**Who needs it and why**
- Small fabrication shops that weld brackets and frames by hand and can't find welders. They want one ready set: a six-axis arc welding robot with wire feed, torch and a one-axis positioner.
- Drives, controller and welding source stand in cabinets of their own. They and the source's hose pack for gas and current aren't part of this job.

**What it must do**
- Payload at the tool flange: 6 kg.
- Tool flange reaches at least 1,450 mm from the first axis.
- First three axes turn at 130°/s or more.
- Wire tip returns to a taught point within ±0.1 mm.
- Positioner takes fixtures of 1,100 x 550 mm, 2,000 N with the work, their centre of mass up to 150 mm off the turning axis.
- Half a turn of the fixture in 4 s.
- The torch reaches every corner of the fixture.

**Limits**
- Loading height 650 to 850 mm.
- Positioner no longer than 2.6 m.
- Bare arm under 200 kg, lifted by a workshop hoist.
- Supply 220 V three-phase, 4.64 kVA.
- IP54, among spatter and grinding dust.

**What it must fit**
- Air-cooled torch, 350 A. Its 16 mm cable is bought with both ends on, 28 mm across at the thickest, and is changed on site without cutting.
- Wire spools to EN ISO 544: 15 kg of wire, 270 mm across, 100 mm wide, 52 mm bore, drive hole 44.5 mm from the axis.
- Welding current must not pass through bearings.

**Volume and cost**
- 300 sets a year.
- Works cost no more than €15,000 a set, without cabinets. All tooling together no more than €80,000.
- Processes and suppliers are open.

# The design

**Where the shoulder has to be**

I start with the fixture, because it fixes the arm. The ladder frame is 1,224 x 640 mm. Its turning axis lies 778 mm up; its middle is 879 mm in front of J1 and 61 mm to the side, and the frame is skewed by 3°. The frame hangs 67 mm below that axis, so a fixture's mass comes near it, and the loading face is at 778 - 67 + 20 = 731 mm.

The frame's farthest corner is 1,395 mm from J1. With the tool flange pointing down, the wrist centre stands about 475 mm above the work, at 1,206 mm. I choose links of 170 mm out to the shoulder, 650 mm of upper arm, a 200 mm elbow offset and 625.5 mm of forearm. From shoulder to wrist centre that reaches 650 + √(200² + 625.5²) = 1,307 mm.

On the floor the shoulder would be 488 mm up, and the corner √(1,225² + 718²) = 1,420 mm away: out of reach. On a 500 mm riser it is 1,244 mm away. So the riser is needed. It is a 280 x 8 mm tube between 20 mm plates, welded, with its top milled afterwards.

**What weight asks of each axis**

A kilogram at the elbow costs J2 6.4 N m, which settles two things. The 16 kg spool rides on the turret; on the elbow it would add about 100 N m. The castings beyond J2 are of A356, arms and housings heat-treated to T6, because iron is 2.7 times as dense. Base and turret may be heavy, so they are grey and ductile iron.

| Axis | Needs | Has, continuous | Drive |
|---|---|---|---|
| J1 | inertia only | 490 N m | 1.5 kW, 109:1 |
| J2 | about 500 N m | 412 N m | 1.5 kW, 121:1 |
| J3 | about 146 N m | 155 N m | 750 W, 81:1 |
| J4 | about 20 N m | 45 N m | 400 W, 107:1 |
| J5 | about 13 N m | 15 N m | 100 W, 67:1 |
| J6 | 6 N m | 12 N m | 100 W, 45:1 |
| Table | 310 N m | 400 N m | as J2 |

The needs of J2, J3 and J5 are estimates at full stretch, still to be measured. J4 sees J5's load when the wrist is bent sideways, plus the weight of the arched forearm, which lies off its axis. J6's is 6 kg at the wire's offset of 101 mm. The table's is 2,000 N x 0.15 m plus about 10 N m for the frame.

J2 is the awkward one. Its reducer is rated 412 N m at 90°/s, but bears 572 N m for the same life at 30°/s, and a weld asks for less than 5°/s. The motor gives about 690 N m. A larger reducer would cure it, but it costs more, and J2 could no longer share its unit with the table, which needs only 310 N m. I keep the size only if the buyer accepts a limit on fast moves at full stretch, which is still to be asked; if not, J2 must get the next larger reducer, with new seats in turret and arm. The model that follows still has the 412 N m reducer, and can't be released before that answer.

Six M14 screws on a 96 mm circle join J2's output to the arm. At 65 kN each and a friction of 0.15 they hold 6 x 65 x 0.048 x 0.15 = 2.8 kN m, against a peak of 1.03.

**A way through for the cable**

A torch cable outside the wrist would snag in fixtures. Inside, every bore it meets must pass its 28 mm end. At J6 a hollow gear and flange leave 36 mm, and the forearm's tunnel behind them 34 mm. At J4 the wrist motors' leads, 12.4 mm in their sleeve, must pass beside the cable's end: 28 + 12.4 = 40.4 mm. The stock strain wave unit has a 36 mm bore, so I order a 50 mm one and line it with an acetal sleeve of 44 mm bore. It is the one reducer in the set that isn't of a stock size.

The J5 and J6 motors lie across the forearm, 164 and 245 mm from the J5 axis, and drive by belts. J6 goes on through the J5 reducer to a bevel pair and a 12:72 spur pair. Plain gears would rattle the wire, so the J6 wheel is split and its rear half turned until 0.01 mm of play is left. With 0.02 mm in the bevels the flange has 0.01/36 + 0.02/(15 x 6) = 0.0005 rad, or 0.05 mm at the wire. The price is that moving J5 disturbs J6, which the controller corrects.

At J1 a motor on the axis would block the harness, so it stands behind and drives a hollow reducer through a 22:74 gear pair. Loose wires rise through a 44 mm tube to a clamp on a post. They twist 165° over 0.42 m, or 393° a metre; the thickest cable bears 400, which is enough only if the twist spreads evenly; that is to be tested before release.

**Stops that may be hit**

J1 has a sleeved dog that meets a polyurethane buffer at either end of its travel. On J2 and J3 a lug cast on the arm meets acetal blocks on a steel arc, 2° past each limit. At J2's peak torque the lug pushes with 1,030 / 0.086 = 12 kN, about 41 MPa on acetal that yields at 65. J4 to J6 and the table have only the controller's limits.

**Keeping 350 A out of the balls**

The current returns through frame, tail faceplate and shaft to a brush rated 400 A. A 3 mm laminate cup parts the head faceplate from its reducer, and a 3 mm sheet parts the tail bearing from its column. Their M14 screws sit in insulating bushes. If the live wire touches the bed, a 35 mm² bond takes the current.

**Making 300 a year**

Die-casting tools for this many housings would break the tooling budget, and milling them from solid the unit cost. Sand casting suits the volume; it asks for draft, mostly 3 mm of machining stock and cores that can be held. The spur gears are hobbed and case-hardened. Most plates are laser-cut, and riser, bed, columns and frame are welded from stock plate and tube. The turret's rear cover is the only piece that needs an injection mould: an ABS shell. Three motors share the 130 mm flange, and J5 and J6 share theirs.

**Putting it together and keeping it running**

J1's gearing is built on the bench and lowered into the base. Turret, J2, arm, elbow and forearm follow, and the wrist is closed by a bolted cheek. The wrist has its own harness, plugged in at the elbow box, so it can be changed alone. The torch cable enters from the flange, power pin first, and is locked in the feeder by one set screw. Gauge pins set each axis' zero. The positioner's columns are shimmed into line, then dowelled. Two eyes, 238 mm ahead of J1 and 208 mm behind, take the slings.

**Check against the brief**

- Payload 6 kg: not shown yet at welding speed. J3's 146 of 155 N m is an estimate, to be worked out from the masses before release; if it's higher, J3 needs a stronger drive. J5 passes with the payload's centre up to 70 mm ahead of the flange; it then sees 59 x 0.193 = 11 N m and about 2 for the wrist, of its 15. Missed for fast moves at full stretch, where J2 sees about 500 N m against 412; such moves must be made with the arm drawn in, if the buyer agrees, or J2 must get the larger reducer.
- Reach 1,450 mm: met, 1,600 mm.
- 130°/s: met with the arm drawn in, open at full stretch until the buyer answers; the slowest of the three is J2 with 3,000 rpm / 121 = 149°/s.
- ±0.1 mm: to be tested. J1's gear play adds 0.09 mm at full reach, J6's 0.05 mm. The reducers' lost motion comes on top and must still be worked out.
- Fixture size: met, frame 1,224 x 640 mm for 1,100 x 550 mm.
- Fixture load: met for torque and static strength, with 310 of 400 N m and about 95 MPa in the more heavily loaded rail, which yields at 235. Each half turn reverses that stress, so the fatigue of the welds must be worked out before release. Only the head end is driven, so the frame's twist under an off-centre load is to be tested.
- Half turn in 4 s: met by calculation, 180/70 = 2.6 s plus short ramps.
- Every corner: met, 1,244 of 1,307 mm at the frame's farthest corner, with the flange pointing down.
- Loading height: met, 731 mm, within 650 to 850.
- Positioner length: met, 2,276 of 2,600 mm, over the motor cover.
- Arm under 200 kg: to be tested. Its budget is 166 kg, but the whole set comes out at about 570 kg against my 526. If all those 44 kg lay in the arm, it would weigh 210, so its pieces must be summed, and its castings thinned if it's over. For the hoist, each eye alone bears 230 kg or more in a straight pull, and 170 kg or more with its sling up to 45° off.
- Supply: met only with a power cap in the controller, which isn't in the model yet. The arm's motors add up to 4,350 W and the table's brings 5,850, so they can't all run at full power together on 4.64 kVA. The controller must therefore hold what the drives draw together to 4.0 kVA. That leaves 4.64 - 4.0 = 0.64 kVA for the controller itself and for brakes and wire feed, which take 7 x 0.8 x 24 + 4.3 x 24 = 238 W. The cap may slow some moves; by how much is to be tested.
- IP54: to be tested. The arm's covers lie on gaskets or silicone; the positioner's louvred motor cover only shields its motor.
- Torch cable: met; its 28 mm end passes the tightest bore, 34 mm, and has 44 - 12.4 = 31.6 mm beside the leads in J4.
- Spool: met; the hub is made for EN ISO 544, 50 mm across for the 52 mm bore, its pin 44.5 mm off the axis.
- No current through bearings: met by layout, insulation to be tested at assembly.
- Cost and tooling: not costed; quotes must be held against €15,000 and €80,000 before release. Sand castings, stock tube, shared motors and the shared J2 reducer serve them; the special J4 reducer works against them.

Two more weak spots remain. The conduit at the elbow bends tightly at the end of J3's range, so its life there is to be tested. The J1 to J3 buffers are changed after a hit at full speed.

design.py (build123d, millimetres) builds the pieces and their assembly, and ends with product, the parts list, where each made piece names the folder of its shop programs. Its other words: bodies: what moves as one, the first standing still; joins: how the copies of a body hold; joints: a tree, each at 0 in the pose drawn; holds_by: the pair that keeps a setting, or hand, or load; couples: gears, screws, belts and cables; cables: drawn only; order: each copy with the way it comes from, and how far; show: about six seconds of the product at work; stands: false if it is held, hung or bolted down; mounted: what a wall, door or bench holds; carries: the load of its use; yearly: how many are made in a year; spec: the ratings, loads, sizes and flows of such a product; drives: what moves each axis; tools: tool points with their payload; unit: two parts of one bought reducer or screw; harnesses: wires and cables with their ends, holds and runs, cut to length; tolerances: datums, sizes and fits that matter, by piece. Part 1 of 6:

FILE: design.py
"""Six-axis hollow-wrist arc welding robot, 6 kg, on its riser, with wire feed, torch and one-axis positioner."""
import functools
import math
from collections import namedtuple

from build123d import *


# ---- Axes and pose
RISER_H = 500
SHOULDER_X, SHOULDER_Z, ARM_L, ELBOW_Z, FOREARM_L, WRIST_L = 170, 488, 650, 200, 625.5, 123
J1_AT, J2_AT, J3_AT, J5_AT = 5, 22, 20, 16  # from: arm upright, forearm level
J2_RANGE, J3_RANGE = (-70, 100), (-80, 80)  # forward and down count plus
UP, DOWN, FRONT, REAR, FAR, NEAR = (0, 0, 1), (0, 0, -1), (1, 0, 0), (-1, 0, 0), (0, 1, 0), (0, -1, 0)

# ---- Shop sizes
STOCK, DRAFT, PRINT_L, LEAD_IN = 3, 1.5, 25, 0.5  # machining stock, draft angle, core prints, chamfer of seats
EDGE_BREAK = 0.5  # on cut edges that lie open to the hand
PITCH = {3: 0.5, 4: 0.7, 5: 0.8, 6: 1, 8: 1.25, 10: 1.5, 12: 1.75, 14: 2, 16: 2}
CLEAR = {3: 3.4, 4: 4.5, 5: 5.5, 6: 6.6, 8: 9, 10: 11, 12: 13.5, 14: 15.5, 16: 18}
SINK = {3: 6, 4: 8, 5: 10, 6: 11, 8: 14, 10: 18, 12: 20}  # counterbores for ISO 4762 heads
DRILL_POINT, JIG_POINT, FLAT, BACKLASH = 140, 118, 0.7, 0.06  # the flat on a small shaft; backlash in modules
TIGHT, SNUG = 0.012, 0.008  # interference of large and of small bearing rings; a large bearing's other ring slides
ZERO_PIN, WRIST_PIN, FLANGE_PIN = 6, 4, 3  # at each axis' zero a gauge pin passes through reamed holes in both links
PAPER_T, BEAD_T = 0.5, 0.5  # gasket paper between machined faces, silicone on cast ones


def polar(r, angle, centre=(0, 0)):
    return (centre[0] + r * math.cos(math.radians(angle)), centre[1] + r * math.sin(math.radians(angle)))


def circle_of(count, pcd, start=0):
    return [polar(pcd / 2, start + k * 360 / count) for k in range(count)]


def corners(w, h, centre=(0, 0)):
    return [(centre[0] + a * w / 2, centre[1] + b * h / 2) for a, b in ((1, 1), (-1, 1), (-1, -1), (1, -1))]


def flipped(spots):
    """The same pattern, seen from the other side."""
    return [(u, -v) for u, v in spots]


def face(point, normal, turn=0):
    """A work plane that looks along normal. Its x is the link's x, or the link's z on faces across x."""
    return Plane(Plane(point, UP if normal[0] else FRONT, normal).location * Rot(0, 0, turn))


def behind(plane, depth=0):
    """The plane that looks the other way, depth under this one."""
    return Plane(plane.location * Pos(0, 0, -depth) * Rot(180, 0, 0))


# ---- Servo motors with brake and absolute encoder, to the usual flange sizes
Servo = namedtuple("Servo", "side flange pcd screw pilot pilot_h shaft shaft_l stator brake cap cap_l key end_screw")
SERVO_130 = Servo(130, 12, 145, 8, 110, 6, 22, 55, 90, 35, 80, 38, 6, 6)
SERVO_80 = Servo(80, 8, 90, 5, 70, 3, 19, 35, 85, 35, 70, 25, 6, 5)
SERVO_60 = Servo(60, 7, 70, 4, 50, 3, 14, 30, 69, 27, 54, 20, 5, 0)
SERVO_40 = Servo(40, 5, 46, 3, 30, 2.5, 8, 25, 52, 28, 38, 20, 0, 0)
SOCKET_H = 8

# ---- Cycloidal reducers of J2 and J3: z = 0 is the flange's seat, the output looks up
Cycloid = namedtuple("Cycloid", "od flange pcd screw body depth out_d out_pcd out_screw hub stop_at limits servo motor_z zero_at")
RV_40 = Cycloid(190, 18, 172, 8, 150, 24, 130, 96, 14, 35, 90 - sum(J2_RANGE) / 2, J2_RANGE, SERVO_130, -118, -0.5)
RV_20 = Cycloid(145, 18, 131, 6, 114, 22, 96, 70, 10, 30, 270, J3_RANGE, SERVO_80, -52, 1.5)
RV_SCREWS, RV_OUT, RV_GROUP_STEP, OUTPUT_RING, CARRIER_RING = 16, 40, 38, 42, 95  # the output's O-ring lies inside its screws
OUTPUT_DOWEL, J2_WASHER, J3_WASHER = (8, 16), (15, 28, 2.5), (10.5, 20, 2)
ARC_T, ARC_SCREWS, LUG_ANGLE, BUFFER_ANGLE, OVERRUN = 20, 5, 36, 16, 2  # a lug of the upper arm meets the buffers of a stop arc, OVERRUN degrees past each limit
ARC_GAP, LUG_GAP, BUFFER_GRIP = 3, 2, 9  # the cast arm's room over the arc and round the lug; the buffer's length under its screw's head
J1_BUFFER, J1_BUFFER_SUNK, DOG_D, DOG_L = (30, 20, 8, 10), 11, 32, 36  # diameter, height, stud, its length
RV_SEAT_Y = -88
J2_GROUP, J3_GROUP = 90, 70  # where a group of three output screws lies, from the arm's length

# ---- Base
FOOT_W, FOOT_H, FOOT_SEAT, ANCHORS = 400, 30, 28, corners(350, 350)
BASE_DOWELS, BASE_PIN = [(125, 180), (-125, -180)], (12, 30)  # a round and a diamond pin place the base on the riser
DRUM_R, BASE_H, BASE_WALL, CLAMPING_HOLES = 182, 269, 6, circle_of(6, 290, 30)
BOX_X, BOX_W, BOX_H = -360, 230, 212
ROOF_X, ROOF_T = -282, 27  # under the stop block the roof is a beam from wall to wall
EARTH_BAR_AT, EARTH_BAR_SCREWS, EARTH_BAR_T, TOOTHED_T = (ROOF_X, -52, 170), [(0, 30), (0, -30)], 8, 0.6
PANEL_W, PANEL_H, PANEL_T, PANEL_Z = 220, 202, 5, 105
FOAM_T, GASKET_T = 3, 2  # closed-cell foam gaskets, free and squeezed
PANEL_SCREWS = corners(186, 204) + [(0, 102), (0, -102)]
SOCKET_AT, SOCKET_CUT, SOCKET_SCREWS = (42, 0), (82, 36), corners(103, 32, (42, 0))  # heavy-duty size 16 B
PLUG_GLANDS, CELL_AT, HOLDER_SCREWS, BASE_CLAMP_AT = [(22, 0), (-18, 0)], (18, -18), [(0, 42), (0, -42)], (-235, 55)
PLUG_STUDS, PLUG_L = [(35, 20), (-35, 20)], 92
TRUNK_D, BRANCH_D, LEAD_D, FITTING_L, GLAND_L = 23, 12, 10, 38, 26  # bundles, and the fittings that grip them
BATTERY_AT, EARTH_AT, STUD_AT, SPARE_PORTS = (-48, -40), (-65, 60), (-45, -66), [(0, -34), (0, -70)]
BATTERY_SCREWS = [(BATTERY_AT[0], BATTERY_AT[1] + v) for _, v in HOLDER_SCREWS]
RATING_AT, RATING_W, RATING_H, RATING_SCREWS = (-303, -121, 88), 84, 78, corners(74, 68)
STOP_X, STOP_L, STOP_W, STOP_H, STOP_Z, STOP_SCREWS, DOG_R = -229, 90, 45, 53, 215, [(-30, 0), (-2, 0)], 208
BUFFER_X, BUFFER_Z, J1_ZERO = 25, 29, (-191, 10)  # the block's dowel stands right under the buffers

# ---- J1 drive
J1_OUT_Z, J1_OUT_D, J1_OUT_SCREWS, DECK_Z = 168, 150, circle_of(9, 118), 152
J1_FLANGE_Z, J1_FLANGE_T, J1_OD, J1_PILOT, J1_TOP, J1_CASE_SCREWS = 216, 20, 222, 182, 232, circle_of(8, 204, 22.5)
J1_MODULE, J1_PINION, J1_GEAR, J1_SHIFT, J1_RATIO = 2, 22, 74, 0.5, 32.5
J1_BACKLASH = 0.035  # in modules, off each gear: no weight holds this pair on one flank
J1_MOTOR_X, J1_MOTOR_Z = -J1_MODULE * (J1_PINION + J1_GEAR) / 2, 296
GEAR_Z, GEAR_W, GEAR_SCREWS, PINION_L = J1_MOTOR_Z - SERVO_130.shaft_l, 16, circle_of(6, 82), 47
CASE_D, CASE_TOP, CASE_BOSS_H, CASE_PLUGS = 360, 283, 32, [(-16, 62), (-16, -62)]  # the plugs lie under the turret cover
# New grease goes in at those plugs, down through the reducer, and drives the old out along a rib under the deck to a plug in the drum's far side
DRAIN_ANGLE, DRAIN_Z, DRAIN_R, DRAIN_D, DRAIN_RIB, DRAIN_PLUG, TUBE_SEAL = 60, 150, 41, 8, 26, (16, 10), (50, 65, 8)
TUBE_D, TUBE_SEAT, TUBE_BORE, TUBE_L, TUBE_COLLAR = 50, 51, 44, 138, 3
POST_X, POST_W, POST_H, POST_FOOT, POST_SCREWS, J1_CLAMP_Z, J1_CLAMP_H = 46, 48, 222, 62, [(50, 13), (50, -13)], 212, 18  # the clamp that ends the harness' twist

# ---- Turret; outlines are circles (x, z, radius) joined by tangents, hollow where the radius is negative
DISC_R, DISC_Z, DISC_SEAT, TURRET_WALL = 188, 272, 291, 6
TURRET_SCREWS, TURRET_DOWELS = corners(160, 228) + [(10, 154), (10, -154)], [(114, 108), (-114, -108)]
DIAMOND_PRESS, DIAMOND_PLAY = 0.012, 0.02  # a diamond pin's shank and head in their reamed holes
TURRET_PIN, PIN_ZONE, SPIGOT_PLAY = (8, 16), 0.06, 0.16  # a round and a diamond pin clock the turret; their holes lie within PIN_ZONE of true, from the spigot
BACK = [(-128, 250, 52), (80, 250, 52), (150, 545, 52), (60, 530, 52), (-128, 428, 52)]
BACK_HALF, BACK_EDGE = 85, 40
SHOULDER = [(128, 262, 32), (205, 328, -45), (SHOULDER_X, SHOULDER_Z, 115)]
SEAM_START, SEAM_ANGLE, SEAM_L, SEAM_GAP = (-141, 342), 46, 262, 2
COVER_SCREWS, COVER_WALL, COVER_FILLET = corners(180, 153, (112, 0)), 3, 1.5
GLAND_AT, GLAND_FLANGE_D, GLAND_FLANGE_T, GLAND_SCREWS = (-5, -125, 344), 84, 5, circle_of(4, 70, 45)
J2_GLAND_AT, TAB_Z = (112, 88, 335), 302
EYE_AT = (238, 0, 606)  # the robot hangs between this eye and that on the rear tab
SPOOL_ROOT, SPOOL_ANGLE, SPOOL_ARM_T, SPOOL_SPACER_W, SPOOL_SPACER_T = (14, 90, 406), 124, 10, 70, 30
SPOOL_ALONG, SPOOL_ARM_L, SPOOL_ARM_SCREWS, SPOOL_SCREWS = 344, 622, corners(44, 44), circle_of(3, 58)
SPOOL_D, SPOOL_W, SPOOL_BORE, SPOOL_PIN_R, SPOOL_RIBS, LINER_H = 270, 100, 52, 44.5, 32, 26  # bore and drive hole to EN ISO 544
SPINDLE_FOOT, SPOOL_Z, SPOOL_THREAD_L = 12, 18, 18

# ---- Upper arm
ARM_OUTLINE = [(0, 0, 108), (410, -1061, -1000), (ARM_L, 0, 85), (410, 1061, -1000)]
ARM_IN, ARM_PARTING, ARM_OUT, ARM_WALL, ARM_EDGE = -95, -135, -190, 8, 17
HUB_Y, HUB_T = RV_SEAT_Y - RV_OUT, 18
ARM_POCKETS = [[(0, 0, 84), (92, 0, 32)], [(585, 0, 30), (ARM_L, 0, 65)]]
ARM_PADS, PAD_HOLES, PAD_H, ARM_DRAINS = (172, 503), [(0, 25), (0, -25)], 3, [(113, 12), (113, -12), (560, 0)]
ARM_CLAMPS, CLAMP_SCREWS, CONDUIT_D, CONDUIT_Y = (137, 541), [(0, 17), (0, -17)], 26, -166

# ---- Elbow
ELBOW_OUTLINE = [(0, 0, 79), (166, 125, 36), (171, 190, 30), (116, 130, -25), (-38, 80, 25)]
ELBOW_FAR, ELBOW_WALL = 38, 7
BARREL_R, BARREL_REAR, BARREL_FRONT, J4_X = 84, 138, 205, 150
J4_LEAN = 36  # the J4 motor lies above the axis, toward the far side
LOBE, LOBE_FLOOR = [(0, 0, BARREL_R - 1), (146, -34, 20), (146, 34, 20)], [(0, 0, 58), (150.5, -37, 10.5), (150.5, 37, 10.5)]
J4_COVER_H, J4_COVER_HUB, J4_COVER_SCREWS = 35, 46, [(-53, 53), (-53, -53), (76, 60), (76, -60)]
FEEDER_PAD, FEEDER_PAD_SCREWS = (-8, -25, 118), corners(60, 76)
EBOX = [(196, 130, 12), (230, 165, 8), (230, 312, 8), (136, 312, 8), (130, 196, 12)]
EBOX_Y, EBOX_H, EBOX_WALL, LID_T = RV_SEAT_Y, 60, 5, 2
EBOX_SCREWS, LID_SCREWS = [(165, 205), (189, 205), (165, 240), (189, 240)], [(197, 128), (230, 215), (229, 311), (137, 311), (129, 215)]
EBOX_GLAND, EBOX_GROMMET, EBOX_REAR_GLAND, EBOX_LOW_GLAND = (153, -121, 153), (195, 296), (124, -121, 290), (124, -121, 252)
GROMMET_BORE = 9  # it seals on the sleeve of the J4 motor's leads

# ---- J4 drive
# Torch cable and leads need a large-bore reducer, built to order: the stock size 32 has a bore of 36. Its mounting is no catalogue's
J4_FIXED_D, J4_FIXED_SCREWS, J4_OD, J4_LENGTH, J4_PILOT, J4_FLANGE_SCREWS = 112, circle_of(12, 96, 15), 147, 57, 110, circle_of(12, 136, 15)
J4_BORE, J4_INPUT_L, J4_PULLEY_SCREWS, J4_PULLEY_W, J4_RATIO = 50, 17, circle_of(6, 61), 14, 80
SLEEVE_D, SLEEVE_BORE, SLEEVE_L, SLEEVE_SCREWS = 48, 44, 138, circle_of(3, 62)
LEAD_CLAMP_AT, LEAD_CLAMP_H = (-14, -57), 52  # on the belt cover, where the wrist's leads turn into the sleeve
TORCH_CABLE_AT = (225, -13, 3)  # in the forearm's root it lies beside those leads
J4_DOWEL, J4_ZERO_X = [(68, 0)], 199
PLATE_T, J4_PLATE_SCREWS, WRIST_PLATE_SCREWS = 4, corners(40, 80), [(30, 0), (-30, 0)]
J4_WINDOW, J4_PLATE, BELT_TRAVEL = (66, 63), (76, 93), 4  # plate and gasket overlap the motor's window by 3 at either end of their travel

# ---- Toothed belts, HTD, 9 wide: pitch, teeth of motor pulley, driven pulley and belt, land under the pitch line, tooth depth, back
Belt = namedtuple("Belt", "pitch small large teeth land depth back")
J4_BELT, J5_BELT, J6_BELT = Belt(5, 36, 48, 90, 0.57, 2.1, 1.1), Belt(5, 21, 28, 90, 0.57, 2.1, 1.1), Belt(3, 16, 60, 202, 0.38, 1.2, 0.8)
BELT_W, PULLEY_W, J4_BELT_Z = 9, 12.4, 13.5
J4_HUB, J5_HUB, J6_HUB = (28, 19.5, 29.5), (16, 17, 24.5), (16, 6, 18.5)  # the motor pulleys' hubs: diameter, from z, to z


def belt_span(belt):
    """The centre distance at which the belt is taut."""
    step, span = (belt.large - belt.small) * belt.pitch / math.tau, 100
    for _ in range(20):
        lean = math.asin(step / span)
        span = (belt.pitch * (belt.teeth - (belt.large + belt.small) / 2) - 2 * lean * step) / (2 * math.cos(lean))
    return span


# ---- Forearm; root rows: x, near y, far y, bottom z, top z, fullness (0.55 is round)
ROOT_X, ROOT_R, TUNNEL_D = J4_X + J4_LENGTH, 75, 48
ROOT_CORE_X = 434  # the core follows the root until its belly runs out under the arch
ROOT_ROWS = [(215, -72, 72, -72, 72, 0.55), (245, -72, 62, -59, 77, 0.58), (275, -82, 56, -43, 97, 0.68), (305, -88, 54, -27, 104, 0.76),
             (335, -90, 55, -14, 105, 0.84), (365, -90, 55, -2, 103, 0.86), (395, -89, 54, 10, 99, 0.86), (425, -87, 52, 21, 94, 0.84), (455, -84, 48, 32, 88, 0.8)]
BAND = [(282, 58, 12), (330, -356, -400), (FOREARM_L, 0, 51), (355, -186, 300), (282, 96, 12)]
SIDE_Y, CHEEK_Y, FORK_X, FORK_Y, SIDE_WALL, BAND_GROW = -95, 58, 524, -69, 12, 3
SIDE_COVER_H, CHEEK_T, CAST_WALL = 37, 22, 4
SIDE_SCREWS = [(278, 54), (425, 40), (566, -19), (569, 61), (425, 99), (278, 100)]
CHEEK_SCREWS, CHEEK_DOWELS = [(292, 62), (292, 94), (510, 22), (510, 66)], [(312, 80), (511, 44)]
CHEEK_DISHES = [[(378, 77, 27), (466, 57, 28)], [(550, 30, 28), (572, 21, 28)]]
HAND_HOLE, LEAD_SEAL_AT, LEAD_SEAL_T = [(385, 78, 25), (470, 55, 25)], (275, -2, 22), 10
J5_MOTOR_ANGLE, J6_MOTOR_ANGLE, J5_BELT_Y, J6_BELT_Y = 161, 161.5, -106, -119.5
FOREARM_CLAMP_AT, FOREARM_CLAMP_H, ELBOW_CLAMP_AT, ELBOW_CLAMP_H, SMALL_CLAMP_SCREWS = (336, CHEEK_Y, 74), 9, (52, 5, 123), 22, [(0, 14), (0, -14)]

# ---- Wrist
J5_Y, J5_OD, J5_L, J5_PILOT, J5_INPUT_Z, J5_RATIO = -68, 90, 21, 64, 31, 50
J5_OUT_SCREWS = [polar(35, side * a) for side in (1, -1) for a in (54, 78, 102, 126)]
J5_CASE_SCREWS, J5_PULLEY_SCREWS, J5_PULLEY_W = circle_of(8, 78, 22.5), circle_of(4, 29, 45), 13
J5_FLOAT = 0.5  # end room of the two floating bearings on the J5 axis, in the cheek and in the J5 pulley
J6_PINION, J6_GEAR, J6_SHIFT, BEVEL_PINION, BEVEL_WHEEL = 12, 72, 0.4, 15, 30  # module 1
LAY_Y = -(J6_PINION + J6_GEAR) / 2
RING_R, RING_REAR, RING_FRONT, LOBE_R, CAP_SCREWS = 55, 60, 100, 22, circle_of(6, 98)
# The J6 wheel is split: its rear half is turned against the front half until 0.01 is left at the pinion, and screwed fast.
# The bevel pair is lapped, and shimmed to 0.02. Together that is 1.7 minutes of arc, or 0.05 at the wire.
J6_GEAR_X, J6_GEAR_W, SPLIT_W, SPLIT_SCREWS, SPLIT_SUNK, SPUR_PLAY, BEVEL_PLAY, SHIM_T = 85, 11, 5, circle_of(6, 57, 30), 1.6, 0.01, 0.02, 0.3
SPLIT_TURN = math.degrees((2 * BACKLASH - SPUR_PLAY) / (J6_GEAR / 2))
PINION_TURN = SPLIT_TURN / 2 * J6_GEAR / J6_PINION
J5_DOWEL, J5_ZERO_X, J6_ZERO, PINION_ROOM = [(35, 0)], 36, [polar(38.5, 90)], 21
# The bevel wheel's screw clamps wheel, shim, both inner rings and a spacer against the pinion's collar. The rear outer ring takes the bevel's thrust; the front one floats.
PINION_SPACER_X, PINION_SPACER_L, PINION_SPACER_D, END_FLOAT = 24, 54, 10.5, 0.1
# J6 runs in one slim crossed roller bearing, preloaded by its maker; it bears 290 N m at rest. Both rings sit in steel and are clamped between shoulders
ROLLER_BORE, ROLLER_D, ROLLER_W, ROLLER_PITCH, ROLLER_SHOULDERS, CLAMP_GAP = 60, 76, 8, 67, (63.5, 70.5), 0.1
J6_HUB_X, J6_SEAL_X, J6_PILOT, J6_PILOT_PLAY, J6_GEAR_SCREWS, M3_SUNK = 74, 77.5, 41, 0.03, circle_of(12, 52, 15), 3.5
CAP_PILOT, CAP_T, CAP_END, RING_SCREWS = 83.98, 10, 19, circle_of(12, 82, 15)
TOOL_D, TOOL_BORE, TOOL_SCREWS, TOOL_DOWEL = 60, 36, circle_of(6, 48), [polar(24, 90)]
ADAPTER_D, ADAPTER_T, TORCH_SCREWS = 82, 20, circle_of(4, 70, 45)
MOUNT_L, MOUNT_PILOT, NECK_L, NECK_BEND, NECK_R, NECK_TIP, NOZZLE_L = 145, 8, 15, 35, 90, 75, 72

# ---- Wire feeder, on the elbow
FEEDER_X, FEEDER_L, FEEDER_H, FEEDER_NEAR, FEEDER_FAR, FEEDER_PLATE_T = -182, 250, 190, -112, 50, 5
FEEDER_SCREWS, FEEDER_Z = corners(160, 100, (FEEDER_X - 20, -20)), FEEDER_PAD[2] + FEEDER_PLATE_T - ELBOW_Z
# The torch cable is bought with both ends on. Its power pin passes J6 and J4 beside the wrist's leads and is locked in the feeder by a set screw
CONNECTOR_X, CONNECTOR_D, PIN_D, PIN_L, PIN_SCREW_Z, CABLE_END_D, CABLE_END_L, COUPLING_THREAD = -7, 40, 22, 28, -14, 28, 34, (22, 12)

# ---- Riser and positioner
RISER_T, RISER_D, RISER_WALL, RISER_FOOT_W = 20, 280, 8, 460
SKIM, RISER_CLAMPING = 1, corners(180, 140)  # what is milled off a seat after welding, and the holes that hold the top for it
TABLE_AT, TABLE_SKEW, TABLE_Z = (875, 107), -3, 778
BED_L, BED_W, BED_T, BEAM_W, BEAM_H, BEAM_WALL = 1800, 390, 15, 80, 120, 4
BED_FOOT_L, BED_FOOT_W, BED_FOOT_Y = 100, 80, 710
COLUMN_W, COLUMN_D, COLUMN_WALL, COLUMN_Y, COLUMN_TOP = 280, 200, 6, 752, 660
COLUMN_FOOT_T, COLUMN_CAP_T, COLUMN_BOLTS = 12, 10, corners(344, 180) + [(172, 0), (-172, 0)]
COLUMN_SHIM_T, COLUMN_DOWELS = 1, [(172, 45), (-172, -45)]  # the columns are shimmed and shifted until their axes run true, then dowelled
COLUMN_Z = BEAM_H + BED_T + COLUMN_SHIM_T + COLUMN_FOOT_T
FRAME_L, FRAME_W, FRAME_TUBE, FRAME_WALL, FRAME_DROP, RUNG_Y = 1224, 640, 40, 3, 67, 225
CRUSH_D, CRUSH_WALL, DOWEL_WALL = 20, 3.5, 5
FRAME_BOLTS, FRAME_DOWELS, REST_PINS = ([(u, v), (-u, v)] for u, v in ((34, -FRAME_DROP), (60, -FRAME_DROP), (76, FRAME_TUBE / 2 + 5 - FRAME_DROP)))
FACEPLATE_D, FACEPLATE_T, FACEPLATE_PILOT, FACEPLATE_HOLES = 200, 15, 4, [polar(85, angle) for angle in (0, 45, 135, 180)]
TAIL_FLANGE_D, TAIL_FLANGE_SCREWS, UPRIGHT_HOLES = 100, circle_of(10, 72), corners(236, 80, (0, -20))
# Laminate parts the turning frame from the reducer, and the tail bearing from its column; their screws sit in collared bushes
INSULATION_T, INSULATOR_D, INSULATOR_W, BUSH_HOLE, BUSH_L = 3, 136, 140, 16, 18
TABLE_OUT, BOND_AT = RV_OUT + INSULATION_T, (60, -884)
FRAME_Z, RUNG_L, UPRIGHT_Y, UPRIGHT_T = TABLE_Z - FRAME_DROP, FRAME_W - 2 * FRAME_TUBE, FRAME_L / 2 + FACEPLATE_T + TABLE_OUT, 30
HOOD_TOP, HOOD_BOTTOM, HOOD_R, HOOD_T, HOOD_SCREW_Z, HOOD_SCREW_YS = 882, 635, 70, 2, 647, (-75, -25, 25, 75)
MOTOR_COVER_W, MOTOR_COVER_H, MOTOR_COVER_L, MOTOR_COVER_R, MOTOR_COVER_SCREWS = 160, 176, 518, 20, corners(186, 90, (0, 12))
VENTS, VENT_W, VENT_L, VENT_H, VENT_STEP = 5, 14, 120, 6, 26  # pressed louvres, open downward
MOTOR_VENTS = [(115, -40 - VENT_STEP * k) for k in range(VENTS)]
BRUSH_Y, BRUSH_SCREWS, BRUSH_FOOT_H, RETURN_Y, RETURN_Z = -32, [(34, 0), (-34, 0)], 20, -95, 44
BELL_D, BELL_L, BELL_SCREWS = 192, 2 * SKIM - RV_40.motor_z - UPRIGHT_T, circle_of(4, RV_40.pcd, 2.5 * 360 / RV_SCREWS - RV_40.stop_at)
TAIL_SCREWS, TAIL_D, TAIL_FOOT, TAIL_HOLE = corners(102, 102), 40, 130, 56  # flange bearing UCF208
TAIL_RING_D, GRUB_Z, GRUB_ANGLES, BELL_PLUGS = 51.8, 43.2, (-60, 60), circle_of(2, 146, 90)
MOUTH_AT, MOUTH_H = (209, -158), 30  # the clamp for the conduit, inside the motor cover
TIE_AT = (-115, -COLUMN_D / 2, 590)

# ---- Frames of the links
BASE = Pos(0, 0, RISER_H)
TURRET = BASE * Rot(0, 0, J1_AT)
ARM = TURRET * Pos(SHOULDER_X, 0, SHOULDER_Z) * Rot(0, J2_AT - 90, 0)
ELBOW = ARM * Pos(ARM_L, 0, 0) * Rot(0, 90 + J3_AT, 0)
FOREARM = ELBOW * Pos(0, 0, ELBOW_Z)
WRIST = FOREARM * Pos(FOREARM_L, 0, 0) * Rot(0, J5_AT, 0)
TABLE = Rot(0, 0, TABLE_SKEW) * Pos(*TABLE_AT)
TAIL = TABLE * Rot(0, 0, 180)

# ---- Faces at which pieces meet, each in its link's frame
RISER_FACES = [face((0, 0, RISER_T - SKIM), UP, turn) for turn in (0, 180)]
PANEL_FACE, STOP_FACE = face((BOX_X, 0, PANEL_Z), REAR), face((STOP_X, 0, STOP_Z), UP)
WEEP_FACE, DRAIN_FACE = face((0, DRUM_R, J1_OUT_Z + 3), FAR), face((*polar(DRUM_R - 2.5, DRAIN_ANGLE), DRAIN_Z), (*polar(1, DRAIN_ANGLE), 0))
RATING_FACE = Plane(Pos(*RATING_AT[:2], -STOCK) * Rot(89, 0, 0) * Pos(0, RATING_AT[2]))  # it leans with the draft
BUFFER_FACES = [face((BUFFER_X, side[1] * (STOP_W / 2 - J1_BUFFER_SUNK), BUFFER_Z), side) for side in (NEAR, FAR)]  # on the stop block
EARTH_FACE, POST_FACE = face(EARTH_BAR_AT, REAR), face((0, 0, J1_CLAMP_Z), REAR)
WELL_FACE, CASE_FACE, J1_MOTOR_FACE = face((0, 0, J1_OUT_Z + 1), UP), face((0, 0, CASE_TOP), UP), face((J1_MOTOR_X, 0, J1_MOTOR_Z), UP)
J2_FACE, J3_FACE = face((SHOULDER_X, RV_SEAT_Y, SHOULDER_Z), NEAR), face((0, RV_SEAT_Y, 0), NEAR)
J2_HUB, J3_HUB = face((0, HUB_Y, 0), NEAR, J2_GROUP), face((ARM_L, HUB_Y, 0), NEAR, J3_GROUP)
SEAM_FACE = Plane(Pos(SEAM_START[0], 0, SEAM_START[1]) * Rot(0, -SEAM_ANGLE, 0))
GLAND_FACE, SPOOL_FACE = face(GLAND_AT, NEAR), face(SPOOL_ROOT, FAR, -SPOOL_ANGLE)
J4_FACE, J4_REAR_FACE = face((J4_X, 0, ELBOW_Z), FRONT), face((BARREL_REAR, 0, ELBOW_Z), REAR, J4_LEAN)
J4_MOTOR_FACE, J4_COVER_FACE = Plane(J4_REAR_FACE.location * Pos(belt_span(J4_BELT), 0)), J4_REAR_FACE.offset(2)
EBOX_FACE, FEEDER_FACE = face((0, EBOX_Y, 0), NEAR), face(FEEDER_PAD, UP)
FEEDER_SOCKET, CONNECTOR_FACE = face((FEEDER_X + FEEDER_L / 2 + SOCKET_H, -88, 20), FRONT), face((CONNECTOR_X, 0, 0), FRONT)
LEAD_CLAMP_FACE = face((*LEAD_CLAMP_AT, J4_COVER_H), UP, 90)
EBOX_GLAND_FACE = Plane(Pos(*EBOX_GLAND) * Rot(0, -135, 0))
SIDE_FACE, CHEEK_FACE, PIVOT_FACE = face((0, SIDE_Y, 0), NEAR), face((0, CHEEK_Y, 0), FAR), face((FOREARM_L, SIDE_Y, 0), NEAR)
FOREARM_CLAMP_FACE, ELBOW_CLAMP_FACE, BASE_CLAMP_FACE = face(FOREARM_CLAMP_AT, FAR), face(ELBOW_CLAMP_AT, UP, 90), face((*BASE_CLAMP_AT, BOX_H), UP)
ARM_IN_FACE, ARM_CLAMP_FACES = face((0, ARM_IN, 0), FAR), [face((x, ARM_OUT, 0), NEAR) for x in ARM_CLAMPS]
J5_MOTOR_FACE = Plane(PIVOT_FACE.location * Rot(0, 0, J5_MOTOR_ANGLE) * Pos(belt_span(J5_BELT), 0))
J6_MOTOR_FACE = Plane(PIVOT_FACE.location * Rot(0, 0, J6_MOTOR_ANGLE) * Pos(belt_span(J6_BELT), 0))
J5_FACE, J6_AXIS = face((0, J5_Y, 0), NEAR), face((0, 0, 0), FRONT)
LAY_AXIS, CROSS_AXIS = face((0, LAY_Y, 0), FRONT, 180 / J6_PINION - PINION_TURN), face((0, LAY_Y, 0), NEAR)  # both start at the bevel gears' apex
TOOL_FACE, COVER_RIM, EBOX_RIM = J6_AXIS.offset(WRIST_L), Plane.XY.offset(-2), EBOX_FACE.offset(EBOX_H + 2)  # the rims as cast
NECK_END = Pos(-NECK_R, 0, NECK_L) * Rot(0, -NECK_BEND, 0) * Pos(NECK_R, 0, NECK_TIP)
FACEPLATE_TOP = Plane.XY.offset(FACEPLATE_PILOT + FACEPLATE_T + SKIM)
UPRIGHT_FACE, MOUTH_FACE = Plane((0, -UPRIGHT_Y, TABLE_Z), REAR, FAR), face((-MOTOR_COVER_W / 2 - HOOD_T, *MOUTH_AT), REAR)


# ======== Shapes that many pieces share

def wrapped(circles, grow=0):
    """The face inside a string laid anticlockwise round circles (u, v, radius); it passes inside those with a negative radius."""
    circles = [(Vector(u, v), r + grow) for u, v, r in circles]
    if len(circles) == 1:
        return Face(Wire.make_circle(circles[0][1], Plane(circles[0][0])))
    normals = []
    for (a, ra), (b, rb) in zip(circles, circles[1:] + circles[:1]):
        normals.append(math.degrees(math.atan2((b - a).Y, (b - a).X) - math.acos((ra - rb) / (b - a).length)))
    edges = []
    for k, (centre, r) in enumerate(circles):
        came, goes, (ahead, r_ahead) = normals[k - 1], normals[k], circles[(k + 1) % len(circles)]
        sweep_angle = (goes - came) % 360 if r > 0 else -((came - goes) % 360)
        edges.append(Edge.make_three_point_arc(*(centre + Vector(polar(r, came + f * sweep_angle)) for f in (0, 0.5, 1))))
        edges.append(Edge.make_line(centre + Vector(polar(r, goes)), ahead + Vector(polar(r_ahead, goes))))
    return Face(Wire(edges))


def oblong(w, h, r, centre=(0, 0)):
    return [(u, v, r) for u, v in corners(w - 2 * r, h - 2 * r, centre)]


def prism(circles, plane, height, grow=0):
    return Solid.extrude(plane.location * wrapped(circles, grow), plane.z_dir * height)


def block(x0, x1, y0, y1, z0, z1):
    return Solid.make_box(x1 - x0, y1 - y0, z1 - z0, Plane((x0, y0, z0)))


def rod(d, z0, z1, spot=(0, 0), plane=Plane.XY):
    return Solid.make_cylinder(d / 2, z1 - z0, Plane(plane.location * Pos(*spot, z0)))


def turned(profile, plane=Plane.XY):
    """A solid of revolution from points (radius, z)."""
    section = Face(Wire.make_polygon([plane.from_local_coords((r, 0, z)) for r, z in profile]))
    return Solid.revolve(section, 360, Axis(plane.origin, plane.z_dir))


def stepped(outside, inside=(), edge=LEAD_IN, nose=0):
    """A turned profile from steps (diameter, from z, to z), with every outer corner chamfered. nose: the length of a 20 degree cone at the lower end."""
    points = [(d / 2, z) for d, *zs in outside for z in zs]
    points += [(d / 2, z) for d, *zs in inside for z in zs][::-1] or [(0, points[-1][1]), (0, points[0][1])]
    profile = []
    for before, here, after in zip(points[-1:] + points, points, points[1:] + points[:1]):
        came, goes = Vector(here) - Vector(before), Vector(after) - Vector(here)
        size = min(edge, came.length / 2.5, goes.length / 2.5)
        broken = [Vector(here) - came.normalized() * size, Vector(here) + goes.normalized() * size]
        profile += [(p.X, p.Y) for p in broken] if here[0] and came.cross(goes).Z > 0 else [here]
    if nose:
        r, z = points[0]
        profile[:2] = [(r - nose * math.tan(math.radians(20)), z), (r, z + nose)]
    return profile


def boss(circles, plane, height, edge=0, grow=0, angle=DRAFT):
    """An outline raised from a plane with draft, its top edge rounded."""
    with BuildPart() as body:
        extrude(wrapped(circles, grow), amount=abs(height), dir=UP)
        draft(body.faces().filter_by(Plane.XY, reverse=True), Plane.XY, angle)
        if edge:
            fillet(body.faces().sort_by(Axis.Z)[-1].edges(), edge)
    return plane.location * (body.solid() if height > 0 else body.solid().mirror(Plane.XY))


def drafted(circles, plane, above, below, edges=(0, 0), grow=0):
    """A cast body that tapers both ways from its parting plane."""
    return boss(circles, plane, above, edges[0], grow).fuse(boss(circles, plane, -below, edges[1], grow))


def roofed(body, axis, pull, z0, z1):
    """A round body whose axis lies in the parting: its flat ends, at z0 and z1, get draft both ways."""
    parting, size = Plane(axis.origin, axis.z_dir, pull), max(body.bounding_box().size)
    outline = oblong(z1 - z0, size + 30, 5, ((z0 + z1) / 2, 0))
    return body & boss(outline, parting, size / 2 + 1, angle=1.1).fuse(boss(outline, parting, -size / 2 - 1, angle=1.1))


def flowing(rows, wall=0):
    """A loft along x through rounded sections that are tallest at y = 0, the parting."""
    sections = []
    for x, y0, y1, z0, z1, full in rows:
        middle, quarters = (z0 + z1) / 2, []
        for k, (y, z) in enumerate(((y1 - wall, z1 - wall), (y0 + wall, z1 - wall), (y0 + wall, z0 + wall), (y1 - wall, z0 + wall))):
            lean = math.copysign(full * y * math.tan(math.radians(DRAFT)), z - middle)
            poles = [(x, y, middle), (x, y, middle + full * (z - middle)), (x, full * y, z - lean), (x, 0, z)]
            quarters.append(Edge.make_bezier(*poles[::-1 if k % 2 else 1]))
        sections.append(Wire(quarters))
    return Solid.make_loft(sections)


def flank(module, teeth, shift, backlash):
    """One side of an involute tooth of 20 degrees, from root to tip: (radius, angle from the tooth's middle)."""
    pitch_r, pressure = module * teeth / 2, math.radians(20)
    base_r, root_r, tip_r = pitch_r * math.cos(pressure), pitch_r - module * (1.25 - shift), pitch_r + module * (1 + shift)
    half = (module * (math.pi / 2 + 2 * shift * math.tan(pressure)) - backlash) / (2 * pitch_r) + math.tan(pressure) - pressure
    start = max(base_r, root_r)
    rolls = [(r, math.acos(base_r / r)) for r in (start, start + 0.4 * (tip_r - start), tip_r)]
    points = [(r, math.degrees(half - math.tan(roll) + roll)) for r, roll in rolls]
    return [(root_r, points[0][1])] * (root_r < start) + points


def tooth_gaps(module, teeth, z0, z1, shift=0, backlash=BACKLASH):
    """What the hob takes from a gear's blank. A tooth is centred on x."""
    side, step = flank(module, teeth, shift, backlash * module), 360 / teeth
    left, right = [polar(r, a) for r, a in side], [polar(r, step - a) for r, a in side]
    with BuildPart() as gap:
        with BuildSketch(Plane.XY.offset(z0)):
            with BuildLine():
                ThreePointArc(*left[-3:])
                ThreePointArc(*right[-3:])
                Polyline(left[-1], polar(side[-1][0] + module, step / 2), right[-1])
                Polyline(*left[-3::-1], *right[:-2])
            make_face()
        extrude(amount=z1 - z0)
    return [Rot(0, 0, k * step) * gap.solid() for k in range(teeth)]


def pulley_d(belt, teeth):
    return teeth * belt.pitch / math.pi - 2 * belt.land


def pulley_grooves(belt, teeth):
    """Round-bottomed grooves, each as two circles."""
    r, tip = 0.33 * belt.pitch, pulley_d(belt, teeth) / 2
    return [[(*polar(at, k * 360 / teeth), r) for at in (tip - belt.depth - 0.1 + r, tip + r)] for k in range(teeth)]


# ======== Machined features. Each cuts the piece that is being built, and is noted for its program.

Cut = namedtuple("Cut", "kind plane where size depth more")
CUTS = []


def machined(kind, plane, where, size, depth, tools, **more):
    CUTS.append(Cut(kind, plane, where, size, depth, more))
    add(tools, mode=Mode.SUBTRACT)


def at_spots(profile, plane, spots):
    return [turned(profile, Plane(plane.location * Pos(*spot))) for spot in spots]


def drill_end(d, depth, tip=DRILL_POINT):
    return [(d / 2, -depth), (0, -depth - d / 2 / math.tan(math.radians(tip / 2)))]


def faced(plane, w, h, centre=(0, 0), stock=STOCK):
    """A flat face: the stock above it goes."""
    (u1, v1), _, (u0, v0), _ = corners(w, h, centre)
    machined("face", plane, centre, (w, h), stock, plane.location * block(u0, u1, v0, v1, 0, stock + 0.5))


def pocket(plane, outlines, depth):
    machined("pocket", plane, outlines, None, depth, [prism(circles, plane, -depth) for circles in outlines])


def recess(plane, d, depth, spots=((0, 0),), cored=0):
    """A round clearance or spot face. cored: the hole that is there already."""
    machined("recess", plane, spots, d, depth, [rod(d, -depth, 0, spot, plane) for spot in spots], cored=cored)


def seat(plane, d, depth, cored=0):
    """An H7 bore with a lead-in."""
    profile = [(0, 0), (d / 2 + LEAD_IN, 0), (d / 2, -LEAD_IN), (d / 2, -depth), (0, -depth)]
    machined("seat", plane, [(0, 0)], d, depth, turned(profile, plane), cored=cored)


def spigot(plane, d, depth, around):
    """A round stub with a lead-in, cut free out to the diameter around."""
    profile = [(d / 2 - LEAD_IN, 0), (around / 2, 0), (around / 2, -depth), (d / 2, -depth), (d / 2, -LEAD_IN)]
    machined("spigot", plane, [(0, 0)], d, depth, turned(profile, plane), around=around)


def drilled(plane, spots, d, depth):
    machined("drill", plane, spots, d, depth, at_spots([(0, 0), (d / 2, 0), *drill_end(d, depth)], plane, spots))


def spotfaced(plane, spots, d, depth):
    machined("sink", plane, spots, d, depth, [rod(d, -depth, 0, spot, plane) for spot in spots])


def cleared(plane, spots, screw, through, sunk=0):
    """Clearance holes for screws, counterbored by sunk."""
    drilled(plane, spots, CLEAR[screw], through + 0.5)
    if sunk:
        spotfaced(plane, spots, SINK[screw], sunk)


def tapped(plane, spots, screw, depth, pitch=None, drill_depth=None, tip=DRILL_POINT):
    pitch = pitch or PITCH[screw]
    core, drill_depth = round(screw - pitch + 0.01, 1), drill_depth or depth + 2 * pitch
    profile = [(0, 0), (screw / 2, 0), (screw / 2, -depth), (core / 2, -depth), *drill_end(core, drill_depth, tip)]
    machined("tap", plane, spots, screw, depth, at_spots(profile, plane, spots), pitch=pitch, core=core, drill_depth=drill_depth)


def reamed(plane, spots, d, depth, through=False):
    profile = [(0, 0), (d / 2, 0), (d / 2, -depth), (d / 2 - 0.1, -depth), *drill_end(d - 0.2, depth + 1)]
    machined("ream through" if through else "ream", plane, spots, d, depth, at_spots(profile, plane, spots))


def chamfered(side, circles, grow):
    """The rim of a milled face, broken by a chamfer mill that follows this outline."""
    CUTS.append(Cut("rim", side, [(u, v, r + grow) for u, v, r in circles], EDGE_BREAK, 0, {}))
    outline = side.location * wrapped(circles, grow).outer_wire()
    chamfer([edge for edge in faces().filter_by(side).edges() if outline.distance_to(edge @ 0.5) < 0.01], EDGE_BREAK)


def dressed(*levels, hollow=False):
    """The outlines of the faces at these heights, broken with the grinder; of a hollow section, the inner ones too."""
    rims = []
    for z in levels:
        for level in faces().filter_by(Plane.XY).filter_by_position(Axis.Z, z - 0.01, z + 0.01):
            for k, wire in enumerate([level.outer_wire(), *(level.inner_wires() if hollow else ())]):
                CUTS.append(Cut("bevel", face((0, 0, z), tuple(round(c) for c in level.normal_at())), wire, EDGE_BREAK, 0, {"outer": not k}))
                rims += wire.edges()
    chamfer(rims, EDGE_BREAK)


def lathed(outside, inside=(), edge=LEAD_IN, nose=0):
    """The turned body of a piece, from its steps."""
    CUTS.append(Cut("turn", Plane.XY, (outside, inside), edge, 0, {"nose": nose}))
    add(turned(stepped(outside, inside, edge, nose)))


def holes(spots, d, z0, z1, plane=Plane.XY):
    """Plain holes, in laser-cut and bought pieces."""
    add([rod(d, z0, z1, spot, plane) for spot in spots], mode=Mode.SUBTRACT)


def servo_screws(servo):
    return circle_of(4, servo.pcd, 45)


def flange_screws(rv):
    """The first of them also hold the stop arc."""
    return circle_of(RV_SCREWS, rv.pcd, rv.stop_at - ARC_SCREWS // 2 * 360 / RV_SCREWS)


def output_screws(rv):
    return [polar(rv.out_pcd / 2, side + k * RV_GROUP_STEP) for side in (0, 180) for k in (-1, 0, 1)]


def output_dowel(rv):
    return [polar(rv.out_pcd / 2, 90)]


def zero_hole(rv, turn=0):
    """It lies between two flange screws."""
    return [polar(rv.pcd / 2, rv.stop_at + rv.zero_at * 360 / RV_SCREWS + turn)]


def arc_half(rv):
    """The stop arc and its buffers fill what the lug's travel leaves of the circle."""
    return 180 - (rv.limits[1] - rv.limits[0] + LUG_ANGLE) / 2 - OVERRUN - BUFFER_ANGLE


def stop_lug(rv, x, angle):
    """Its flanks point at the axis."""
    inner, outer = rv.body / 2 + LUG_GAP + 1, rv.od / 2 + 8
    rounds = [(*polar(r, angle + side * (LUG_ANGLE / 2 - math.degrees(1.5 / r)), (x, 0)), 1.5) for r, side in ((inner, -1), (outer, -1), (outer, 1), (inner, 1))]
    return rounds + [(x, 0, 1.6 - inner)]


def arc_ends(rv):
    """Where the two buffers sit, from the arc's underside; each runs from the XZ plane toward +y."""
    return [Rot(0, 0, rv.stop_at - arc_half(rv)) * Pos(0, 0, ARC_T) * Rot(180, 0, 0), Rot(0, 0, rv.stop_at + arc_half(rv))]


def buffer_screw(rv):
    """The joint between buffer and arc, at their screw."""
    return face((rv.pcd / 2 - 1, 0, ARC_T / 2), FAR)


def vent_spot(rv):
    return [(0, -rv.servo.side / 2 - 8)]


def cycloid_seats(plane, rv, seal, cored):
    """Both sides of a joint's housing: the reducer's seat, and behind it those of the motor, its lip seal and the vent plug."""
    seat(plane, rv.body, rv.depth + 2, cored)
    tapped(plane, flange_screws(rv), rv.screw, 2 * rv.screw + 3)
    reamed(plane, zero_hole(rv), ZERO_PIN, 10)
    back = behind(plane, -rv.motor_z)
    recess(back.offset(STOCK + 1), rv.servo.pcd + 28, STOCK + 1, cored=cored)
    seat(back, rv.servo.pilot, rv.servo.pilot_h + 1, cored)
    seat(back.offset(-rv.servo.pilot_h - 1), seal, 10, cored)
    tapped(back, servo_screws(rv.servo), rv.servo.screw, rv.servo.screw + 7)
    tapped(back, vent_spot(rv), 10, 10, pitch=1)
    drilled(back, vent_spot(rv), 9, -rv.motor_z - rv.depth - 1)


# ======== Castings: the outside as cast, the room that the core leaves, then the machining
# The foundry brings gear case, arms and housings of A356 to T6, which is no step of this shop

@functools.cache
def base_outside():
    floor = Plane.XY.offset(-STOCK)
    with BuildPart() as body:
        add(boss([(0, 0, DRUM_R)], floor, BASE_H + STOCK, 2, angle=1))
        add(boss(oblong(270, BOX_W + 4, 10, (BOX_X + 129.5, 0)), floor, BOX_H + STOCK, 5, angle=1))
        fillet(body.edges(Select.NEW).filter_by_position(Axis.Z, 0, BASE_H), 4)
        add(boss(oblong(FOOT_W, FOOT_W, 25), floor, FOOT_H + STOCK, 3))
        fillet(body.edges(Select.NEW).filter_by_position(Axis.Z, 0, BASE_H), 2.5)
        add(boss(oblong(STOP_L + 14, STOP_W + 8, 3, (3, 0)), STOP_FACE.offset(-6), 6 + STOCK))
        add(boss(oblong(RATING_W + 12, 16, 5, (RATING_AT[0], RATING_AT[1] + 8)), floor, RATING_AT[2] + RATING_H / 2 + 6, angle=1))
        well = DRUM_R - BASE_WALL - 5  # the J1 reducer stands in this well, on a thick deck
        add(turned([(0, BASE_H), (well, BASE_H), (well - 2, 174), (well - 8, 168), (92, 168), (86, J1_OUT_Z + 4), (0, J1_OUT_Z + 4)]), mode=Mode.SUBTRACT)
    return body.part

@functools.cache
def base_room():
    inner = DRUM_R - BASE_WALL
    with BuildPart() as room:
        add(turned([(0, -PRINT_L), (inner - 1, -PRINT_L), (inner, -STOCK), (inner - 3, 149), (inner - 10, 156), (96, 156), (80, DECK_Z - 2),
                    (29, DECK_Z - 2), (28, J1_OUT_Z + PRINT_L), (0, J1_OUT_Z + PRINT_L)]))
        add(Rot(0, 0, DRAIN_ANGLE) * block(TUBE_SEAL[1] / 2 - 2, DRUM_R, -DRAIN_RIB / 2, DRAIN_RIB / 2, DRAIN_Z - DRAIN_RIB / 2, J1_OUT_Z), mode=Mode.SUBTRACT)
        beam = block(ROOF_X, 0, -BOX_W / 2, BOX_W / 2, BOX_H - ROOF_T, BOX_H)
        earth_rib = block(ROOF_X, ROOF_X + 18, -BOX_W / 2, EARTH_BAR_AT[1] + 40, EARTH_BAR_AT[2] - 10, BOX_H)
        add(prism(oblong(BOX_H - 12, BOX_W - 14, 8), PANEL_FACE.offset(-14), -260).cut(rod(2 * inner + 4, 135, BASE_H), beam, earth_rib))
        add(prism(oblong(PANEL_H - 32, PANEL_W - 32, 10), PANEL_FACE.offset(-15), 25))
        add(block(BOX_X - PRINT_L, BOX_X + GASKET_T, -BOX_W / 2 - 5, BOX_W / 2 + 5, -STOCK, BOX_H + 3))  # the core leaves the gasket's seat without draft
    return room.part


def make_base():
    with BuildPart() as base:
        add(base_outside())
        add(base_room(), mode=Mode.SUBTRACT)
        tapped(WELL_FACE, CLAMPING_HOLES, 8, 16)  # they hold the casting on the mill and are plugged afterwards
        drilled(WEEP_FACE, [(0, 0)], 5, 21)  # the well drains outward
        faced(face((0, 0, 0), DOWN), 575, FOOT_W + 6, (-85, 0))
        rib = face((0, 0, DRAIN_Z - DRAIN_RIB / 2), DOWN)
        recess(rib, TUBE_SEAL[1] + 2, DECK_Z - rib.origin.Z, cored=56)
        spotfaced(rib, flipped(J1_OUT_SCREWS), SINK[10], DECK_Z - rib.origin.Z)
        deck = face((0, 0, J1_OUT_Z), UP)
        seat(deck.offset(4), J1_OUT_D, 4, cored=56)
        seat(face((0, 0, DECK_Z), DOWN), TUBE_SEAL[1], TUBE_SEAL[2] + 1, cored=56)  # the tube's lip seal is fitted from below
        pocket(deck, [[(*polar(r, DRAIN_ANGLE), DRAIN_D / 2 + 0.25) for r in (TUBE_D / 2, DRAIN_R)]], 4)
        drilled(deck, [polar(DRAIN_R, DRAIN_ANGLE)], DRAIN_D, J1_OUT_Z - DRAIN_Z)
        tapped(DRAIN_FACE, [(0, 0)], DRAIN_PLUG[0], DRAIN_PLUG[1] + 4, pitch=1.5, drill_depth=DRUM_R - DRAIN_R - 4, tip=JIG_POINT)
        cleared(deck, J1_OUT_SCREWS, 10, J1_OUT_Z - DECK_Z)
        recess(face((0, 0, FOOT_H), UP), 36, FOOT_H - FOOT_SEAT, ANCHORS)
        cleared(face((0, 0, 0), DOWN), ANCHORS, 16, FOOT_H)
        faced(STOP_FACE.rotated((0, 0, 90)), STOP_W + 10, STOP_L + 10)
        tapped(STOP_FACE, STOP_SCREWS, 12, 23)
        reamed(STOP_FACE, [(BUFFER_X, 0)], 16, 18)
        reamed(face((0, 0, 0), DOWN), flipped(BASE_DOWELS), 12, 16)
        tapped(EARTH_FACE, EARTH_BAR_SCREWS, 5, 11)
        cleared(BASE_CLAMP_FACE, CLAMP_SCREWS, 5, ROOF_T)
        tapped(PANEL_FACE, PANEL_SCREWS, 5, 10.5)
        tapped(RATING_FACE, RATING_SCREWS, 3, 6)
    return base.part


@functools.cache
def gear_case_outside():
    parting = Plane.XY.offset(CASE_TOP + STOCK)
    with BuildPart() as body:
        add(turned([(0, CASE_TOP + STOCK), (CASE_D / 2 + STOCK + 0.5, CASE_TOP + STOCK), (CASE_D / 2 + STOCK, DISC_Z + 3), (124, DISC_Z + 3), (116, DISC_Z - 5),
                    (114, J1_FLANGE_Z - STOCK), (88, J1_FLANGE_Z - STOCK), (87, J1_TOP - 2), (84, J1_TOP - 2), (82, 264), (76, 270), (54, 270), (48, 258), (0, 258)]))
        add(boss(oblong(138, 138, 14, (J1_MOTOR_X, 0)), parting, J1_MOTOR_Z - CASE_TOP))
        add(boss([(J1_MOTOR_X - 14, 0, 28)], parting, -62, 5))
        add([boss([(*spot, 13)], parting, -CASE_BOSS_H, 3) for spot in TURRET_SCREWS + TURRET_DOWELS])
    return body.part


def pinion_room():
    return drafted([(J1_MOTOR_X, 0, 24)], Plane.XY.offset(CASE_TOP + STOCK), 16 + PRINT_L, 49)


def make_j1_gear_case():
    with BuildPart() as case:
        add(gear_case_outside())
        add(pinion_room(), mode=Mode.SUBTRACT)
        under = face((0, 0, J1_FLANGE_Z), DOWN)
        faced(under, 236, 236)
        seat(under, J1_PILOT + 0.05, J1_TOP + 1 - J1_FLANGE_Z, cored=160)
        recess(face((0, 0, 257), DOWN), 110, 3)
        seat(face((0, 0, 260), DOWN), 78, 9)  # bearing 60 x 78 x 10
        recess(face((0, 0, 269), DOWN), 72, 2)
        tapped(under, J1_CASE_SCREWS, 10, 23)
        faced(J1_MOTOR_FACE, 142, 142)
        faced(CASE_FACE.rotated((0, 0, 90)), 374, 214, (0, -80))
        for side in (1, -1):
            faced(CASE_FACE, 160, 120, (-105, side * 129))
        faced(CASE_FACE.rotated((0, 0, 90)), 140, 64, (0, 197))
        recess(CASE_FACE.offset(STOCK), 14, STOCK, corners(140, 140, (J1_MOTOR_X, 0))[1:3], cored=8)  # room for the turret's back
        spigot(CASE_FACE, CASE_D - SPIGOT_PLAY, 9, CASE_D + 12)
        seat(J1_MOTOR_FACE, SERVO_130.pilot, SERVO_130.pilot_h + 1)
        recess(J1_MOTOR_FACE.offset(-7), 54, J1_MOTOR_Z - 7 - J1_TOP, cored=30)  # the pinion's room opens into the reducer's seat
        seat(CASE_FACE, TUBE_SEAT, 13)
        tapped(J1_MOTOR_FACE, servo_screws(SERVO_130), 8, 15)
        tapped(CASE_FACE, TURRET_SCREWS, 12, 20)
        reamed(CASE_FACE, TURRET_DOWELS, TURRET_PIN[0], 9)
        tapped(CASE_FACE, [(POST_X + u, v) for u, v in POST_SCREWS], 6, 15)
        tapped(CASE_FACE, CASE_PLUGS, 10, 16, pitch=1)
    return case.part


def turret_back(wall=0):
    """The turret's sloping back, which its cover completes."""
    return drafted(BACK, Plane.XZ, BACK_HALF - wall, BACK_HALF - wall, (BACK_EDGE - wall,) * 2, -wall)


def over_seam(gap=0, half=BACK_HALF + 1):
    """All that lies on the cover's side of the seam. gap draws the two ends in."""
    start, end = polar(1.4 * gap, SEAM_ANGLE, SEAM_START), polar(SEAM_L - 1.2 * gap, SEAM_ANGLE, SEAM_START)
    points = [(-230, start[1]), start, end, polar(110, 103, end), (-230, 640)]
    return Solid.extrude(Face(Wire.make_polygon([(x, -half, z) for x, z in points])), (0, 2 * half, 0))


@functools.cache
def turret_outside():
    with BuildPart() as body:
        add(turret_back())
        add(drafted(SHOULDER, Plane.XZ, 87, 87, (10, 10)))
        add(boss([(0, 0, 98)], J2_FACE.offset(-6), 6 + STOCK))
        add(boss([(0, 0, 50), (-24, -56, 10), (24, -56, 10)], GLAND_FACE.offset(-45), 45 + STOCK, 3, angle=6))
        add(boss(oblong(76, 76, 12), SPOOL_FACE.offset(-8), 8 + STOCK))
        add(boss([(0, 0, 18)], face(J2_GLAND_AT, FAR).offset(-8), 8 + STOCK))
        split(bisect_by=Plane.XY.offset(DISC_Z + 8))
        add(roofed(turned([(0, 260), (DISC_R, 260), (DISC_R, 289), (DISC_R - 9, 298), (0, 298)], face((0, 0, 0), UP, 45)), Plane.XY, FAR, DISC_Z - 5.5, DISC_SEAT + 4.5))
        add([drafted(oblong(52, TAB_Z - DISC_Z + 6, 5, (side * (DOG_R - 9), (TAB_Z + DISC_Z) / 2)), Plane.XZ, 20, 20, (3, 3)) for side in (1, -1)])
        add(drafted(oblong(36, 50, 5, (EYE_AT[0], EYE_AT[2] - 22)), Plane.XZ, 19, 19, (3, 3)))
        add(boss([(0, 0, 98)], behind(J2_FACE, 176), -176 - RV_40.motor_z + STOCK, 6, angle=2), mode=Mode.SUBTRACT)  # the J2 motor's well
    return body.part


@functools.cache
def turret_room():
    with BuildPart() as room:
        add(turret_back(TURRET_WALL))
        add(drafted(SHOULDER, Plane.XZ, 76, 76, (8, 8), -TURRET_WALL - 1))
        split(bisect_by=Plane.XY.offset(DISC_Z - 17))
        # the walls for reducer and motor, the tube between them, and a rib for the vent
        add(turned([(0, 5), (101, 5), (101, -24), (90, -34), (36, -34), (30, -40), (30, -88), (38, -96), (96, -96), (104, -112), (104, -180), (0, -180)], J2_FACE), mode=Mode.SUBTRACT)
        add([prism([(0, 0, 113)], J2_FACE.offset(z), h) for z, h in ((5, -29), (-112, -70))], mode=Mode.SUBTRACT)
        add(J2_FACE.location * block(-8, 8, 0, 120, -115, -20), mode=Mode.SUBTRACT)
        add([prism([(u, v, 8), (u, 1.1 * v, 8)], SEAM_FACE.offset(5), -25) for u, v in COVER_SCREWS], mode=Mode.SUBTRACT)
        add(boss([(0, 0, 40), (-18, -42, 8), (18, -42, 8)], GLAND_FACE.offset(-55), 41, 5, angle=3))
        add(turned([(0, -20), (26, -20), (24, STOCK), (23, PRINT_L), (0, PRINT_L)], GLAND_FACE))
    return room.part


def cycloid_core(plane, rv, bore):
    """The cored way for a reducer and its input shaft."""
    r = rv.body / 2 - STOCK
    return turned([(0, PRINT_L), (r - 1, PRINT_L), (r, STOCK), (r - 1, 1 - rv.depth), (bore / 2, 1 - rv.depth), (bore / 2, rv.motor_z - STOCK),
                   (bore / 2 - 1, rv.motor_z - PRINT_L), (0, rv.motor_z - PRINT_L)], plane)


def make_turret():
    with BuildPart() as turret:
        add(turret_outside())
        add(turret_room(), mode=Mode.SUBTRACT)
        add([over_seam(), cycloid_core(J2_FACE, RV_40, 44)], mode=Mode.SUBTRACT)
        under = face((0, 0, DISC_Z), DOWN)
        faced(under.rotated((0, 0, 90)), 2 * DISC_R + 6, 456, stock=6)
        seat(under, CASE_D, CASE_TOP - DISC_Z, cored=150)
        cleared(face((0, 0, CASE_TOP), DOWN), flipped(TURRET_SCREWS), 12, 13)
        reamed(face((0, 0, CASE_TOP), DOWN), flipped(TURRET_DOWELS), TURRET_PIN[0], 14)
        tapped(under, [(DOG_R, 0)], 16, 23)
        recess(face((0, 0, DISC_SEAT + 4), UP), 22, 4, TURRET_SCREWS, cored=CLEAR[12])
        recess(face((-DOG_R, 0, TAB_Z + 4), UP), 27, 4)
        tapped(face((-DOG_R, 0, TAB_Z), UP), [(0, 0)], 10, 20)
        spotfaced(face(EYE_AT, UP).offset(4), [(0, 0)], 31, 4)
        tapped(face(EYE_AT, UP), [(0, 0)], 12, 23.5)
        reamed(under, flipped([J1_ZERO]), ZERO_PIN, TAB_Z - DISC_Z + 4)
        faced(J2_FACE, 202, 202)
        cycloid_seats(J2_FACE, RV_40, seal=52, cored=42)
        faced(GLAND_FACE, 96, 94)
        tapped(GLAND_FACE, GLAND_SCREWS, 4, 9)
        faced(face(SPOOL_ROOT, FAR, 90 - SPOOL_ANGLE), 80, 80)
        tapped(SPOOL_FACE, SPOOL_ARM_SCREWS, 8, 14)
        recess(face(J2_GLAND_AT, FAR).offset(4), 40, 4)
        tapped(face(J2_GLAND_AT, FAR), [(0, 0)], 20, 17, pitch=1.5)
        tapped(SEAM_FACE, COVER_SCREWS, 5, 11)
    return turret.part
